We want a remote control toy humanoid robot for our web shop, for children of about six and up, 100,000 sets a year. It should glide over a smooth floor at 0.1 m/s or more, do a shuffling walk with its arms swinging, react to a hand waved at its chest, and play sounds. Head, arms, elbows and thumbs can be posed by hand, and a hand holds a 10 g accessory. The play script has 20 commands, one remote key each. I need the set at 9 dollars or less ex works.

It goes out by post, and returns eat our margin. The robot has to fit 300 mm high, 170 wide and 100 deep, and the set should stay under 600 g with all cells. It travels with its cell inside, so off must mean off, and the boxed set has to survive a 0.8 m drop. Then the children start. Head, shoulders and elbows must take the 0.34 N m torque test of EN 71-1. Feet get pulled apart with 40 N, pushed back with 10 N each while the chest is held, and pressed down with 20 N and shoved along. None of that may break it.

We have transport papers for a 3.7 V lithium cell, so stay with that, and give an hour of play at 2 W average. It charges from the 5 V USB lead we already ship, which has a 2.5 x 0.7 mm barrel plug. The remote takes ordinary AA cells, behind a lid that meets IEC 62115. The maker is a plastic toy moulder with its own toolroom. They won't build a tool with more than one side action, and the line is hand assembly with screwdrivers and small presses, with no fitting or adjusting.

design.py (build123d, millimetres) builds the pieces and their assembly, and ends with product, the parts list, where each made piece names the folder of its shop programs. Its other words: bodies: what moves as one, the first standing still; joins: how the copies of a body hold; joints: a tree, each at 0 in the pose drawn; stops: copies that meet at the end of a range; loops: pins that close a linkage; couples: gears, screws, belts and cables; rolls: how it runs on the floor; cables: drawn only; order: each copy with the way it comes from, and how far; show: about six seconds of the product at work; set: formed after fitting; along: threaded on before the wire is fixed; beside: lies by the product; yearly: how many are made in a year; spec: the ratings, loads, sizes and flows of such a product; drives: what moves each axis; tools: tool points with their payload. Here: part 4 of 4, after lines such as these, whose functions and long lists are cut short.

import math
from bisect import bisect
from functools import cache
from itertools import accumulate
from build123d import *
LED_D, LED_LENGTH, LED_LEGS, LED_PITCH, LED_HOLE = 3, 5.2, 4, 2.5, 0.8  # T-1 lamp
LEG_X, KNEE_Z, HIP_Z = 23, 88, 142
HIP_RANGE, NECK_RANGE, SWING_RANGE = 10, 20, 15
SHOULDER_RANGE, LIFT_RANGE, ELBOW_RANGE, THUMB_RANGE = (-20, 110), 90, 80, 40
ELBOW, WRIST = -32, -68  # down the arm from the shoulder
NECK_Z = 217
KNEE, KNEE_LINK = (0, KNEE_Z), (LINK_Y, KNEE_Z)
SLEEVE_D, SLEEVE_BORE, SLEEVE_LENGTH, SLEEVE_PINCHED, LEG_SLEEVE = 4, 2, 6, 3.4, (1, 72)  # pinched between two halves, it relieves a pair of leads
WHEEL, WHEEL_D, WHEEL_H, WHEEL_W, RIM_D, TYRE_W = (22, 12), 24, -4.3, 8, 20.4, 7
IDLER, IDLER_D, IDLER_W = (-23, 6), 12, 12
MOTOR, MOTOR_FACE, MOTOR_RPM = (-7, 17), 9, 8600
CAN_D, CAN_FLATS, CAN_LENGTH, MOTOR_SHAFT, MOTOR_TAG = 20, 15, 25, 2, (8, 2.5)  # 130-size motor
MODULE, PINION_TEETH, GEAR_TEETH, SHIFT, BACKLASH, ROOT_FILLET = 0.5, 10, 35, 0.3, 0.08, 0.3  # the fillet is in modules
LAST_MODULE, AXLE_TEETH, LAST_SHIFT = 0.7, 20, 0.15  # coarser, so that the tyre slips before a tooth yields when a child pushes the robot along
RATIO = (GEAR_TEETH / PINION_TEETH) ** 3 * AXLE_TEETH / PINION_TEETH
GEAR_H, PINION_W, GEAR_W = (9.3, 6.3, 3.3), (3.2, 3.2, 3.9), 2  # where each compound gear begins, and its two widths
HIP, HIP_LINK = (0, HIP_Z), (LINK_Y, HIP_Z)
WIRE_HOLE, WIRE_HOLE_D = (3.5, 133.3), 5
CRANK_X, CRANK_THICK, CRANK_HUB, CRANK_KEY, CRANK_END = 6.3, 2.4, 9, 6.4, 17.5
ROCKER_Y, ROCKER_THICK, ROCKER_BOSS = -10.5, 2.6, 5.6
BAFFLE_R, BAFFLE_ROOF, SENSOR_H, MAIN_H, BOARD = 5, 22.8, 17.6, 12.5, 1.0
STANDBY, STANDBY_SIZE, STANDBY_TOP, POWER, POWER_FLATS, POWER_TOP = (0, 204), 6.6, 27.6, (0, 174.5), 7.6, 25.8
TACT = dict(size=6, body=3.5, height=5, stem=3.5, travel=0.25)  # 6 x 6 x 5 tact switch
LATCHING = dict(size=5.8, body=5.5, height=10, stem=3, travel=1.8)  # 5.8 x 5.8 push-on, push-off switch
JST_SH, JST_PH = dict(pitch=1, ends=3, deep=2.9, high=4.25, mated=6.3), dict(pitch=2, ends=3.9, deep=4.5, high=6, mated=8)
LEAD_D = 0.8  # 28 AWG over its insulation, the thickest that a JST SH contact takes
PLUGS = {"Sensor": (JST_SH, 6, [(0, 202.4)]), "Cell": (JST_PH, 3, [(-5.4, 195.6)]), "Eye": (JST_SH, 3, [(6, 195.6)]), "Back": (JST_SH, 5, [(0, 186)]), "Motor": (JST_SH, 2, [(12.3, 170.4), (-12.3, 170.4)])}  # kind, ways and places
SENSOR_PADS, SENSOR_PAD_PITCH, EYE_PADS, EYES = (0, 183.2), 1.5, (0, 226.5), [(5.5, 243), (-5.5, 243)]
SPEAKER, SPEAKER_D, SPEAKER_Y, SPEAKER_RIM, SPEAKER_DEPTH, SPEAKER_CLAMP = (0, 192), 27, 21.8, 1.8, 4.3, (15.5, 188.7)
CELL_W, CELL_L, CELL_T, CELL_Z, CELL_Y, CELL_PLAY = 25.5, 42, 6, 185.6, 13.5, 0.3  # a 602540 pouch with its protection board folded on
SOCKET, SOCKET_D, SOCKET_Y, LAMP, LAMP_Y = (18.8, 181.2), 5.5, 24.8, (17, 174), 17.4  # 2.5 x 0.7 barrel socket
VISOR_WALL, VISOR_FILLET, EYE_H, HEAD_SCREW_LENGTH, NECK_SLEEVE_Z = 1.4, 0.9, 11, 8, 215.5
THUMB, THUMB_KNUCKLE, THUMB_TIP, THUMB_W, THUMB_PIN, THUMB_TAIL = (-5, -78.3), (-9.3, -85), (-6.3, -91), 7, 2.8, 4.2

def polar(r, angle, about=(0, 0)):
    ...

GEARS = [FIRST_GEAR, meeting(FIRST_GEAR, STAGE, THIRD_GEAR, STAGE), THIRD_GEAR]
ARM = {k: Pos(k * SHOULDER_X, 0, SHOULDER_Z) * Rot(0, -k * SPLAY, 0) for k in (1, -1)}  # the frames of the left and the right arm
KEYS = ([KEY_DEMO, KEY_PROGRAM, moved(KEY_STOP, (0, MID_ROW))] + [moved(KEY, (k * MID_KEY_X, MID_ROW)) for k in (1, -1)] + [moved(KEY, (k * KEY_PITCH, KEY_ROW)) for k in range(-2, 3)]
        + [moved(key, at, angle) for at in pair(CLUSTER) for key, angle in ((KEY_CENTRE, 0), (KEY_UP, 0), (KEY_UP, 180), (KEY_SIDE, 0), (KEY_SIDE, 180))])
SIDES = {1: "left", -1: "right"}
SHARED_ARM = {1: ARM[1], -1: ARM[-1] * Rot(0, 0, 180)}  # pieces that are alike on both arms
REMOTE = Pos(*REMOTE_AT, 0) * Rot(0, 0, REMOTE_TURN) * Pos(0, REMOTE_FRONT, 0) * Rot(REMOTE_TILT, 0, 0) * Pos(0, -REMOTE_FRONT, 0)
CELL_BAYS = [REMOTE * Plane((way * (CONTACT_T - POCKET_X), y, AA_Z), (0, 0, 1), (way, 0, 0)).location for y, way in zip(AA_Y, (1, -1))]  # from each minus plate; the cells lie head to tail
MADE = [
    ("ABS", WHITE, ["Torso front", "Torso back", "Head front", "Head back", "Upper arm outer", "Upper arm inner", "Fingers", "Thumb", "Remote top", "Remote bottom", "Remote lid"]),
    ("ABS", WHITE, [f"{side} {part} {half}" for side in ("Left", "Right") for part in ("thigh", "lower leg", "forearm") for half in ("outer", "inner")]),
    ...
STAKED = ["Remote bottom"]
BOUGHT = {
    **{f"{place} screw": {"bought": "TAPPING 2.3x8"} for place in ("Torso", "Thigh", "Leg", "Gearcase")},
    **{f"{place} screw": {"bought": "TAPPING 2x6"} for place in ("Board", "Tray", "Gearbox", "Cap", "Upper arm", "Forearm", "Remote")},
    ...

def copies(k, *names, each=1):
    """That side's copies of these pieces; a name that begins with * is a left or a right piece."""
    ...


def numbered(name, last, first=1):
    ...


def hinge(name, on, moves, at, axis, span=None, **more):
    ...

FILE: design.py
def put(names, way=None, travel=30):
    return {"put": [names] if isinstance(names, str) else names, **({"from": list(way), "travel": travel} if way else {})}


def point(place, *at):
    return [round(v, 3) for v in (place * Pos(*at)).position]


def direction(place, *way):
    return [round(v, 5) for v in (place * Pos(*way)).position - place.position]


def wire(finish, *route, d=LEAD_D):
    """A lead through these (body, x, y, z), running at each place as the route does."""
    places = [Vector(*step[1:]) for step in route]
    ways = [((q - p).normalized() if k else Vector()) + ((r - q).normalized() if k < len(route) - 1 else Vector()) for k, (p, q, r) in enumerate(zip(places[:1] + places, places, places[1:] + places[-1:]))]
    return {"d": d, "finish": finish, "through": [[step[0], [round(v, 2) for v in at], [round(v, 2) for v in way.normalized()]] for step, at, way in zip(route, places, ways)]}


def bend(about, r, start, end):
    """Places on a lead's bend, 45 degrees apart."""
    return [polar(r, angle, about) for angle in (range(start, end + 1, 45) if end > start else range(start, end - 1, -45))]


def twin(route, apart, ends=None):
    """A red and a black lead side by side; ends are their own ways to their terminals."""
    return [wire(finish, *[(body, *(Vector(at) + Vector(apart) * way)) for body, *at in route], *(ends[way < 0] if ends else [])) for finish, way in (("red rubber", 1), ("black rubber", -1))]


FORWARD, BACKWARD, ACROSS = (0, -1, 0), (0, 1, 0), (-1, 0, 0)  # about ACROSS, a limb swings forward
PLUG_Y, CELL_PLUG_Y = (BOARD - MAIN_H + kind["mated"] for kind in (JST_SH, JST_PH))  # where the leads leave their plugs
ROCKER_RATIO = round(math.degrees(math.atan(-ROCKER_Y * math.sin(math.radians(HIP_RANGE)) / CRANK_X)) / HIP_RANGE, 2)
SWING_RATIO = SWING_RANGE / HIP_RANGE
# Each motor lead comes to its tag from the side, round the can's shoulder, where the boot's wall leaves it room: (along the can, off its middle, above the tag)
TAG_LOOP = [(6.5, 4.4, 7), (4.7, 7.1, 3.3), (2.8, 8, 2.1), (1, 7.1, 1), (0.2, 5, 0.5), (0.2, MOTOR_TAG[1], 0.5)]
MINUS_ENDS = [("Cell contact-3", "Cell spring-1"), ("Cell contact-2", "Cell spring-2")]
SOCKETS, LEAD_PLUGS = ([copy for name, (_, _, spots) in PLUGS.items() for copy in numbered(f"{name} {part}", len(spots))] for part in ("socket", "plug"))
bodies = {"torso": [], "head": ["Head front-1", "Head back-1", "Visor-1", "Chin badge-1", "Eye board-1", *numbered("Head screw", 3), "Neck ring-1", "Lead sleeve-3"], "rocker": ["Rocker-1"],
          "standby key": ["Standby button-1", "Key plunger-1"], "power key": ["Power button-1", "Power plunger-1"]}
joints, stops, loops, drives, cables, order = [], [], [], [], [], []
couples = [{"follows": "rocker", "drive": "left hip", "ratio": -ROCKER_RATIO, "between": ["Rocker-1", "Left hip crank-1"]}, {"follows": "right hip", "drive": "rocker", "ratio": 1 / ROCKER_RATIO, "between": ["Right hip crank-1", "Rocker-1"]}]
joins = [[trim, "Torso front-1", "glue"] for trim in ("Chest plate-1", "Left waist trim-1", "Right waist trim-1", "Pelvis cover-1")] + [
    ["Chin badge-1", "Head front-1", "glue"], ["Lead sleeve-3", "Head front-1", "clamp"], ["Charge socket-1", "Torso back-1", "glue"], ["Charge lamp-1", "Torso back-1", "glue"],
    ["Key switch-1", "Sensor board-1", "solder"], ["Power switch-1", "Main board-1", "solder"], ["Power button-1", "Power plunger-1", "press"], ["Foam pad-1", "Speaker-1", "glue"], ["Infrared lamp-1", "Remote board-1", "solder"],
    *[[copy, "Remote board-1", "solder"] for copy in numbered("Cell contact", 4)], *[[*end, "solder"] for end in MINUS_ENDS],
    ["Sensor window-1", "Sensor baffle-1", "glue"], ["Link shaft-1", "Hip frame-1", "press"], *[[copy, "Sensor board-1", "solder"] for copy in numbered("Emitter", 2)],
    *[[socket, "Main board-1", "solder"] for socket in SOCKETS], *[[lead, socket, "press"] for lead, socket in zip(LEAD_PLUGS, SOCKETS)],
    *[["Key mat-1", copy, "overmould"] for copy in numbered("Key pill", len(KEYS))], *[join for i in (1, 2) for join in (["Remote bottom-1", f"Lid nut-{i}", "stake"], [f"Lid clip-{i}", f"Lid screw-{i}", "snap"])]]

for k, side in SIDES.items():
    one, out, inward = (lambda name: copies(k, name)[0]), (k, 0, 0), (-k, 0, 0)
    arm_in, arm_across = direction(ARM[k], -k, 0, 0), direction(ARM[k], -1, 0, 0)
    shoulder, leg = point(ARM[k], 0, 0, 0), lambda at, h=0: [k * (LEG_X + h), *at]
    thigh_, shank, gears, gear_pins = f"{side} thigh", f"{side} lower leg", copies(k, "Compound gear", each=2) + copies(k, "Third gear"), copies(k, "Gear pin", each=3)
    rings = copies(k, "Lift ring", each=2)
    bodies |= {
        thigh_: copies(k, "*thigh outer", "*thigh inner", "*thigh panel", "*hip crank", "Knee pin") + copies(k, "Thigh screw", each=2),
        f"{side} link": copies(k, "Leg link"),
        shank: copies(k, "*lower leg outer", "*lower leg inner", "*gearcase", "*gearcase lid", "Motor", "Link pin", "Idler pin", "Lead sleeve", "Axle bush", "Journal bush") + copies(k, "Leg screw", each=4) + copies(k, "Gearcase screw", "Gearbox screw", each=2) + gear_pins,
        f"{side} wheel": copies(k, "Wheel", "Tyre", "Wheel axle", "Axle gear"),
        f"{side} idler": copies(k, "Idler"),
        f"{side} rotor": copies(k, "Motor shaft", "Motor pinion"),
        **{f"{side} gear {i + 1}": [copy] for i, copy in enumerate(gears)},
        f"{side} lever": copies(k, "Arm lever"),
        f"{side} shoulder": copies(k, "*cap front", "*cap back", "Cap screw", "Shoulder axle", "Clutch spring", "Clutch screw") + rings,
        f"{side} upper arm": copies(k, "Upper arm outer", "Upper arm inner", "Upper arm screw", "Elbow ring"),
        f"{side} forearm": copies(k, "*forearm outer", "*forearm inner", "Hand guard pins", "Hand guard sockets", "Fingers") + copies(k, "Forearm screw", each=2),
        f"{side} thumb": copies(k, "Thumb", "Thumb ring")}
    joins += [[one(a), one(b), "press"] for a, b in (("Motor pinion", "Motor shaft"), ("Axle gear", "Wheel axle"), ("Wheel", "Wheel axle"))]
    joins += [[one("Tyre"), one("Wheel"), "press"]]  # it is stretched over the rim's ridge
    joins += [[*copies(k, "*thigh panel", "*thigh outer"), "snap"], [*copies(k, "Hand guard pins", "Hand guard sockets"), "glue"], [*copies(k, "Lead sleeve", "*lower leg outer"), "clamp"]]
    joins += [[copy, one("*gearcase lid"), "press"] for copy in (one("Axle bush"), *gear_pins)] + [[*copies(k, *names), "press"] for names in (("Link pin", "*lower leg outer"), ("Journal bush", "*gearcase"))]
    joins += [[one("Hip clip"), "Hip shaft-1", "snap"]]
    joints += [
        hinge(f"{side} hip", "torso", thigh_, leg(HIP), ACROSS, (-HIP_RANGE, HIP_RANGE), holds_by="load"),  # the wheels' pull swings it
        hinge(f"{side} knee", thigh_, shank, leg(KNEE), ACROSS),
        hinge(f"{side} link", "torso", f"{side} link", leg(HIP_LINK), ACROSS),
        hinge(f"{side} wheel", shank, f"{side} wheel", leg(WHEEL, WHEEL_H), (1, 0, 0)),
        hinge(f"{side} idler", shank, f"{side} idler", leg(IDLER), (1, 0, 0)),
        hinge(f"{side} rotor", shank, f"{side} rotor", leg(MOTOR, MOTOR_FACE), (1, 0, 0)),
        *[hinge(f"{side} gear {i + 1}", shank, f"{side} gear {i + 1}", leg(at, h), (1, 0, 0)) for i, (at, h) in enumerate(zip(GEARS, GEAR_H))],
        hinge(f"{side} arm swing", "torso", f"{side} lever", shoulder, arm_across),
        hinge(f"{side} shoulder", f"{side} lever", f"{side} shoulder", shoulder, arm_across, SHOULDER_RANGE, holds_by=copies(k, "Shoulder axle", "Arm lever")),
        hinge(f"{side} arm lift", f"{side} shoulder", f"{side} upper arm", shoulder, (0, -k, 0), (0, LIFT_RANGE), holds_by=[rings[0], one("Upper arm outer")]),
        hinge(f"{side} elbow", f"{side} upper arm", f"{side} forearm", point(ARM[k], 0, 0, ELBOW), arm_across, (0, ELBOW_RANGE), holds_by=copies(k, "Elbow ring", "*forearm outer")),
        hinge(f"{side} thumb", f"{side} forearm", f"{side} thumb", point(SHARED_ARM[k], THUMB[0], 0, THUMB[1]), (0, k, 0), (0, THUMB_RANGE), holds_by=copies(k, "Thumb ring", "Hand guard pins"))]
    stops += [{"joint": f"{side} {joint}", "at": at, "between": between} for joint, span, between in (
        ("hip", (-HIP_RANGE, HIP_RANGE), [one("*thigh inner"), "Link shaft-1"]), ("shoulder", SHOULDER_RANGE, copies(k, "Shoulder axle", "Arm lever")),
        ("elbow", (0, ELBOW_RANGE), copies(k, "*forearm outer", "Upper arm outer")), ("thumb", (0, THUMB_RANGE), copies(k, "Thumb", "Hand guard pins"))) for at in span]
    stops += [{"joint": f"{side} arm lift", "at": at, "between": copies(k, "Upper arm outer", "*cap front")} for at in (0, LIFT_RANGE)]
    loops += [{"between": [f"{side} link", shank], "at": leg(KNEE_LINK), "axis": [1, 0, 0]}]
    couples += [{"follows": f"{side} arm swing", "drive": f"{side} hip", "ratio": -SWING_RATIO, "between": copies(k, "Arm lever", "*hip crank")}]
    train = [(f"{side} wheel", one("Axle gear")), *[(f"{side} gear {i + 1}", gears[i]) for i in (2, 1, 0)], (f"{side} rotor", one("Motor pinion"))]
    couples += [{"follows": b[0], "drive": a[0], "ratio": -teeth / PINION_TEETH, "between": [b[1], a[1]]} for a, b, teeth in zip(train, train[1:], [AXLE_TEETH] + [GEAR_TEETH] * 3)]
    drives += [{"joint": f"{side} wheel", "by": copies(k, "Motor", "Motor shaft"), "rated": 0.03, "peak": 0.11, "speed": round(6 * MOTOR_RPM / RATIO)}]
    x, tag = k * LEG_X, k * (LEG_X + MOTOR_FACE - CAN_LENGTH - 1)
    socket = PLUGS["Motor"][2][k < 0]
    cables += twin([("torso", socket[0], PLUG_Y, socket[1]), ("torso", k * 11.2, -1.4, 169), ("torso", k * 9, 1.5, 164), ("torso", k * 8.9, 3.5, 156), ("torso", k * 8.9, 5.8, 149), ("torso", k * 8.9, 6.9, 141), ("torso", k * 9, 5, 135.7),
                    ("torso", k * 12, *WIRE_HOLE), (thigh_, k * 15.5, WIRE_HOLE[0], WIRE_HOLE[1] - 0.3), (thigh_, k * 20, 4.5, 128.5), (thigh_, x, 3.5, 117), (thigh_, x, 5.3, 104), (shank, x, 5.6, 92), (shank, x, 5.2, 85.5),
                    *[(shank, x, LEG_SLEEVE[0], LEG_SLEEVE[1] + dz) for dz in (4, 0, -4)], (shank, x - 5 * k, -3, 58), (shank, k * 14, -6.5, 42)], (k * 0.4, 0.3, 0),
                   [[(shank, tag + k * dx, MOTOR[0] + way * dy, MOTOR[1] + MOTOR_TAG[0] + dz) for dx, dy, dz in TAG_LOOP] for way in (1, -1)])
    palm = (0, k, 0)  # from the guard's pins toward its sockets
    order += [
        {"group": f"{side} motor", "steps": [put(copies(k, "Motor", "Motor shaft")), put(one("Motor pinion"), out)]},
        {"group": f"{side} road wheel", "steps": [put(one("Wheel")), put(one("Tyre"), out), put(one("Wheel axle"), out)]},
        {"group": f"{side} bushed case", "steps": [put(one("*gearcase")), put(one("Journal bush"), inward)]},
        {"group": f"{side} gearbox", "steps": [put(one("*gearcase lid")), put([*gear_pins, one("Axle bush")], out), put(f"@{side} motor", out, 40), put(f"@{side} road wheel", inward), put(one("Axle gear"), out),
                                               *[put(copy, out) for copy in gears[::-1]], put(f"@{side} bushed case", out), put(copies(k, "Gearbox screw", each=2), inward)]},
        {"group": f"{side} boot", "steps": [put(one("*lower leg outer")), put(f"@{side} gearbox", inward, 40), put(copies(k, "Gearcase screw", each=2), inward), put(copies(k, "Idler pin", "Link pin"), inward, 40),
                                            put(copies(k, "Idler", "Leg link", "Lead sleeve"), inward), put(one("*lower leg inner"), inward), put(copies(k, "Leg screw", each=4), inward)]},
        {"group": f"{side} hand", "steps": [put(one("Hand guard pins")), put(one("Thumb ring"), palm), put(copies(k, "Thumb", "Fingers"), palm), put(one("Hand guard sockets"), palm)]},
        {"group": f"{side} biceps", "steps": [put(one("Upper arm outer")), put(one("Elbow ring"), arm_in), put(one("Upper arm inner"), arm_in), put(one("Upper arm screw"), arm_in)]},
        {"group": f"{side} limb", "steps": [put(one("*forearm outer")), put(f"@{side} biceps", arm_in), put(f"@{side} hand", arm_in), put(one("*forearm inner"), arm_in), put(copies(k, "Forearm screw", each=2), arm_in)]},
        {"group": f"{side} clutch", "steps": [put(one("Shoulder axle")), *[put(one(name), arm_in) for name in ("Arm lever", "Clutch spring", "Clutch screw")]]},
        {"group": f"{side} arm", "steps": [put(one("*cap front")), *[put(copy, BACKWARD) for copy in (f"@{side} clutch", rings[0], f"@{side} limb", rings[1], *copies(k, "*cap back", "Cap screw"))]]}]

joints += [hinge("rocker", "torso", "rocker", (0, ROCKER_Y, HIP_Z), BACKWARD), hinge("neck", "torso", "head", (0, 0, NECK_Z), (0, 0, 1), (-NECK_RANGE, NECK_RANGE), holds_by=["Neck ring-1", "Torso front-1"])]
stops += [{"joint": "neck", "at": k * NECK_RANGE, "between": [f"Head {half}-1", f"Torso {half}-1"]} for k, half in ((1, "back"), (-1, "front"))]
for name, piece, at, h, kind in (("standby key", "Key", STANDBY, SENSOR_H, TACT), ("power key", "Power", POWER, MAIN_H, LATCHING)):
    joints += [{"name": name, "type": "slide", "on": "torso", "moves": name, "at": [at[0], -h, at[1]], "axis": list(BACKWARD), "range": [0, kind["travel"]], "holds_by": "hand"}]  # the switch's own spring and latch work it
    stops += [{"joint": name, "at": end, "between": [f"{piece} plunger-1", f"{piece} switch-1"]} for end in (0, kind["travel"])]

up, down = direction(REMOTE, 0, 0, 1), direction(REMOTE, 0, 0, -1)
order += [
    {"group": "limbs", "steps": [
        put("Hip frame-1"), put(["Link shaft-1", "Hip shaft-1"], (1, 0, 0), 60), *[put(copies(k, "*hip crank"), (k, 0, 0)) for k in SIDES], put("Rocker-1", FORWARD), put("Rocker screw-1", FORWARD),
        *[step for k, side in SIDES.items() for step in (
            put(copies(k, "*thigh inner"), (k, 0, 0)), put(copies(k, "Hip clip"), FORWARD), put(copies(k, "Knee pin"), (k, 0, 0)), put(f"@{side} boot", (k, 0, 0), 50), put(copies(k, "*thigh outer"), (k, 0, 0)),
            put(copies(k, "Thigh screw", each=2), (k, 0, 0)), put(copies(k, "*thigh panel"), (k, 0, 0)))],
        *[put(f"@{side} arm", (k, 0, 0), 40) for k, side in SIDES.items()]]},
    {"group": "helmet", "steps": [put("Head front-1"), put("Chin badge-1", FORWARD), *[put(copy, BACKWARD) for copy in ("Visor-1", "Eye board-1", "Lead sleeve-3", "Head back-1", numbered("Head screw", 3))],
                                  {"put": ["Neck ring-1"], "in_place": "opened"}]},  # the ring is stretched over the flange
    {"group": "sensor unit", "steps": [put("Sensor board-1"), put(["Key switch-1", "Key plunger-1"], FORWARD), put([*numbered("Emitter", 2), "Standby button-1"], FORWARD)]},
    {"group": "main unit", "steps": [put("Main board-1"), put(SOCKETS, BACKWARD), put(["Power switch-1", "Power plunger-1"], FORWARD), put("Power button-1", FORWARD)]},
    {"group": "ports", "steps": [put("Sensor baffle-1"), put("Sensor window-1", BACKWARD)]},
    {"group": "keys", "steps": [put(numbered("Key pill", len(KEYS))), put("Key mat-1", up)]},
    {"group": "battery lid", "steps": [put("Remote lid-1"), put(numbered("Lid screw", 2), down), put(numbered("Lid clip", 2), direction(REMOTE, -1, 0, 0), 8)]},
    {"group": "back", "steps": [put("Torso back-1"), put("Charge socket-1", BACKWARD), *[put(copy, FORWARD) for copy in ("Charge lamp-1", "Speaker-1", numbered("Speaker screw", 2), "Foam pad-1", "Lithium cell-1", "Cell tray-1", numbered("Tray screw", 2))]]},
    *[{"group": f"minus end {i}", "steps": [put(plate), put(coil, direction(bay, 0, 0, 1))]} for i, ((plate, coil), bay) in enumerate(zip(MINUS_ENDS, CELL_BAYS), 1)],
    {"group": "remote", "steps": [put("Remote bottom-1"), *[put(copy, down) for copy in (["Cell contact-1", "Cell contact-4"], "@minus end 1", "@minus end 2")], *[put(copy, up) for copy in (numbered("Lid nut", 2), "Infrared lamp-1", "Remote board-1", "@keys", "Remote face-1", "Remote top-1")],
                                  *[put(copy, down) for copy in (numbered("Remote screw", 4), "AA cell-1", "AA cell-2", "@battery lid")]]},
    put("Torso front-1"), put(["Chest plate-1", "Left waist trim-1", "Right waist trim-1", "Pelvis cover-1"], FORWARD),
    *[put(copy, BACKWARD) for copy in ("@ports", "@sensor unit", numbered("Board screw", 2), "@main unit", numbered("Board screw", 6, 3))],
    put("@limbs", BACKWARD, 60), put("@helmet", BACKWARD), put(LEAD_PLUGS, BACKWARD), put("@back", BACKWARD), put([*numbered("Torso screw", 4), "Pelvis screw-1"], BACKWARD, 40), put("@remote", (0, 0, 1), 40)]

# Rails: CELL, 3.7 V from the protected cell (plug BT1, 2 A) through the resetting fuse F1. VBAT, 1.7 A with both motors starting and the speaker loud, is CELL behind the load switch (Q1 and Q11 side by side), whose gates only the latching
# power switch works: off, it cuts the drives and all else but the charger, whatever the controller does. VBUS, 5 V 0.35 A from the charge socket (plug J2), is passed to the cell at 0.3 A by U2; U1 senses it, and then doesn't drive.
# Motors: one bridge each (Q3 to Q10, 4 A), plugs J3 and J4 (1 A), 28 AWG past the hip and knee axes. A resetting fuse under each bridge (F2, F3: 0.9 ohm, holds 0.25 A, trips at 0.5) opens on a stalled wheel, which draws 0.6 to 0.8 A.
# Speaker: 16 ohm, 0.2 W, in a bridge of four transistors (Q12 to Q15) on the two PWM outputs of the voice chip U3, plug J2. Eyes: two lamps, 9 mA, by Q2, plug J6, through the neck. Charge lamp: from U2, plug J2.
# Sensor board: two emitters, the 38 kHz receiver and the standby key, to U1, which also feeds it, by the flat six-core lead, pin for pin, on plug J7. Remote: two AA cells, 3 V 40 mA, through contacts soldered in its board.
# All sockets face the open back. No two plugs are alike but the motors', whose leads each reach only their own side. The cell's lead and the back's five cores lie in loops, so that the back can be held 50 mm off while they are plugged in.
(sensor_x, sensor_z), (cell_x, cell_z), (eye_x, eye_z), (back_x, back_z) = (PLUGS[name][2][0] for name in ("Sensor", "Cell", "Eye", "Back"))
in_chest = lambda *places: [("torso", *at) for at in places]
eye_lead_x = eye_x - JST_SH["pitch"] / 2  # black on pin 1 and red on pin 2; pin 3 is free
cables += twin([*in_chest((eye_lead_x, PLUG_Y, eye_z), (eye_lead_x, -1.8, 197.3), (5.3, -0.6, 202), (3.8, 0.2, 206.3), (0.7, 0.2, 209.3)), *[("head", 0, 0, NECK_SLEEVE_Z + dz) for dz in (-3.3, 0, 4)],
                ("head", 0, -1.5, 223.5), ("head", 0, -5.5, 226)], (0.5, 0, 0), [[("head", EYE_PADS[0] + way * 1.8, BOARD - EYE_H, EYE_PADS[1])] for way in (1, -1)])
cell_loop = [*bend((CELL_PLUG_Y, cell_z - 3), 3, 90, 0), *bend((2.7, 186), 3.2, 180, 360), (5.9, 196), *bend((CELL_Y - 3.3, CELL_Z + CELL_L / 2), 3.3, 180, 0)]  # (y, z)
cell_spread = [max(1.1, JST_PH["pitch"] - 0.15 * i) for i in range(len(cell_loop))]  # the cores close up behind the plug
for core, (finish, d) in enumerate((("red rubber", 0.9), ("black rubber", 0.9), ("white rubber", 0.7)), -1):  # plus on pin 1, minus on pin 2, the thermistor on pin 3
    cables += [wire(finish, *in_chest(*[(cell_x + core * apart, *at) for at, apart in zip(cell_loop, cell_spread)]), d=d)]
back_loop = [*bend((PLUG_Y, back_z - 3), 3, 90, 0), (-2.2, 176), *bend((0.9, 168), 3.1, 180, 360), (4, 176), (4, 199)]  # between the cranks
socket_tag, lamp_leg = (lambda way: (SOCKET[0] + way * 1.5, SOCKET_Y - 9.5, SOCKET[1])), (lambda way: (LAMP[0] + way * LED_PITCH / 2, LAMP_Y - 4.5, LAMP[1]))
for core, (finish, lane, *ends) in enumerate((
        ("blue rubber", -9.8, (-10, 18.6, 199), (-10.8, SPEAKER_Y - SPEAKER_RIM, 195.5)), ("white rubber", -8.6, (-8.7, 18.3, 193), (-10.8, SPEAKER_Y - SPEAKER_RIM, 188.5)),
        ("yellow rubber", 8.3, (8.3, 18.3, 193), (8.4, 18.3, 184), (10.8, 18, 179.6), (14, 16, 176.8), lamp_leg(-1)), ("black rubber", 9.2, (9.2, 18.3, 193), (9.3, 18.3, 185.5), (11.4, 17.9, 182), (14.4, 16.3, 180.8), socket_tag(-1)),
        ("red rubber", 10.1, (10.1, 18.3, 193), (10.3, 18.2, 187.5), (12.2, 17.2, 184.8), (15.2, 14.8, 183.8), (18.4, 14, 182.8), socket_tag(1)))):
    x = back_x + core - 2  # two cores go to the speaker, and three to the charge lamp and socket
    cables += [wire(finish, *in_chest(*[(x, *at) for at in back_loop], (2 * x, 4, 206), (lane * 0.75, 7.3, 210.8), (lane * 0.76, 13.5, 211), (lane * 0.9, 17.7, 208.3), (lane, 18.3, 203.5), *ends))]
cables += [wire("red rubber", *in_chest(socket_tag(1), (19.6, 13.9, 177.8), lamp_leg(1)), d=0.7)]  # the lamp's plus; the yellow lead is its return
sensor_loop = [*bend((PLUG_Y, sensor_z + 2.7), 2.7, -90, 90), *bend((-12.3, sensor_z + 2.7), 2.7, 90, 180), (-15.6, 198), (-15.6, 190)]  # over the main board's top edge
for core in (-2.5, -1.5, -0.5, 0.5, 1.5, 2.5):  # the flat lead's cores fan out to their holes in the order in which they leave the plug
    x = SENSOR_PADS[0] + core * SENSOR_PAD_PITCH
    cables += [wire("grey rubber", *in_chest(*[(sensor_x + core * JST_SH["pitch"], *at) for at in sensor_loop], (x, -15.6, SENSOR_PADS[1] + 2), (x, BOARD - SENSOR_H, SENSOR_PADS[1])))]

product = {
    "name": "Infrared toy humanoid with keypad remote",
    "yearly": 100000,
    "pieces": {**{name: {"folder": name.lower().replace(" ", "_"), "material": material, "finish": finish, **({"set": True} if name in STAKED else {})} for material, finish, names in MADE for name in names}, **BOUGHT},
    "bodies": bodies, "joins": joins, "joints": joints, "stops": stops, "loops": loops, "couples": couples, "drives": drives, "cables": cables, "order": order,
    "rolls": {"along": list(FORWARD), "wheels": [[f"{side} {joint}", copies(k, piece)[0]] for k, side in SIDES.items() for joint, piece in (("wheel", "Tyre"), ("idler", "Idler"))]},
    "beside": ["Remote bottom-1"],
    "tools": [{"on": copies(k, "Fingers")[0], "at": point(SHARED_ARM[k], -3, 0, -92), "payload_kg": 0.01} for k in SIDES],
    "show": [
        {"move": {"power key": LATCHING["travel"]}, "light": True, "seconds": 0.3},
        *[{"move": {"left hip": way * HIP_RANGE, "roll": -20 * (i + 1)}, "seconds": 0.6} for i, way in enumerate((1, -1, 1, -1))],
        {"move": {"left hip": 0, "neck": NECK_RANGE, "left shoulder": 90, "right elbow": ELBOW_RANGE, "right arm lift": 50, "left thumb": THUMB_RANGE}, "seconds": 1.1},
        {"move": {"roll": 0, "neck": -NECK_RANGE, "left shoulder": 20, "left arm lift": 50, "left elbow": ELBOW_RANGE, "right shoulder": 90, "right elbow": 10, "right arm lift": 0, "right thumb": THUMB_RANGE}, "seconds": 1.2},
        {"move": {"neck": 0, **{f"{side} {joint}": 0 for side in SIDES.values() for joint in ("shoulder", "arm lift", "elbow", "thumb")}}, "seconds": 1.0}],
    "spec": {"size": [None, None, 263], "volts": 3.7, "watts": 2, "run_hours": 1, "grams": 510,  # the mass is an estimate: 370 for the robot and 140 for the remote with its cells
             "loads": [{"joint": joint, "newton_metres": 0.34} for joint in ("neck", "left shoulder", "left arm lift", "left elbow")]}}  # the torque test of EN 71-1
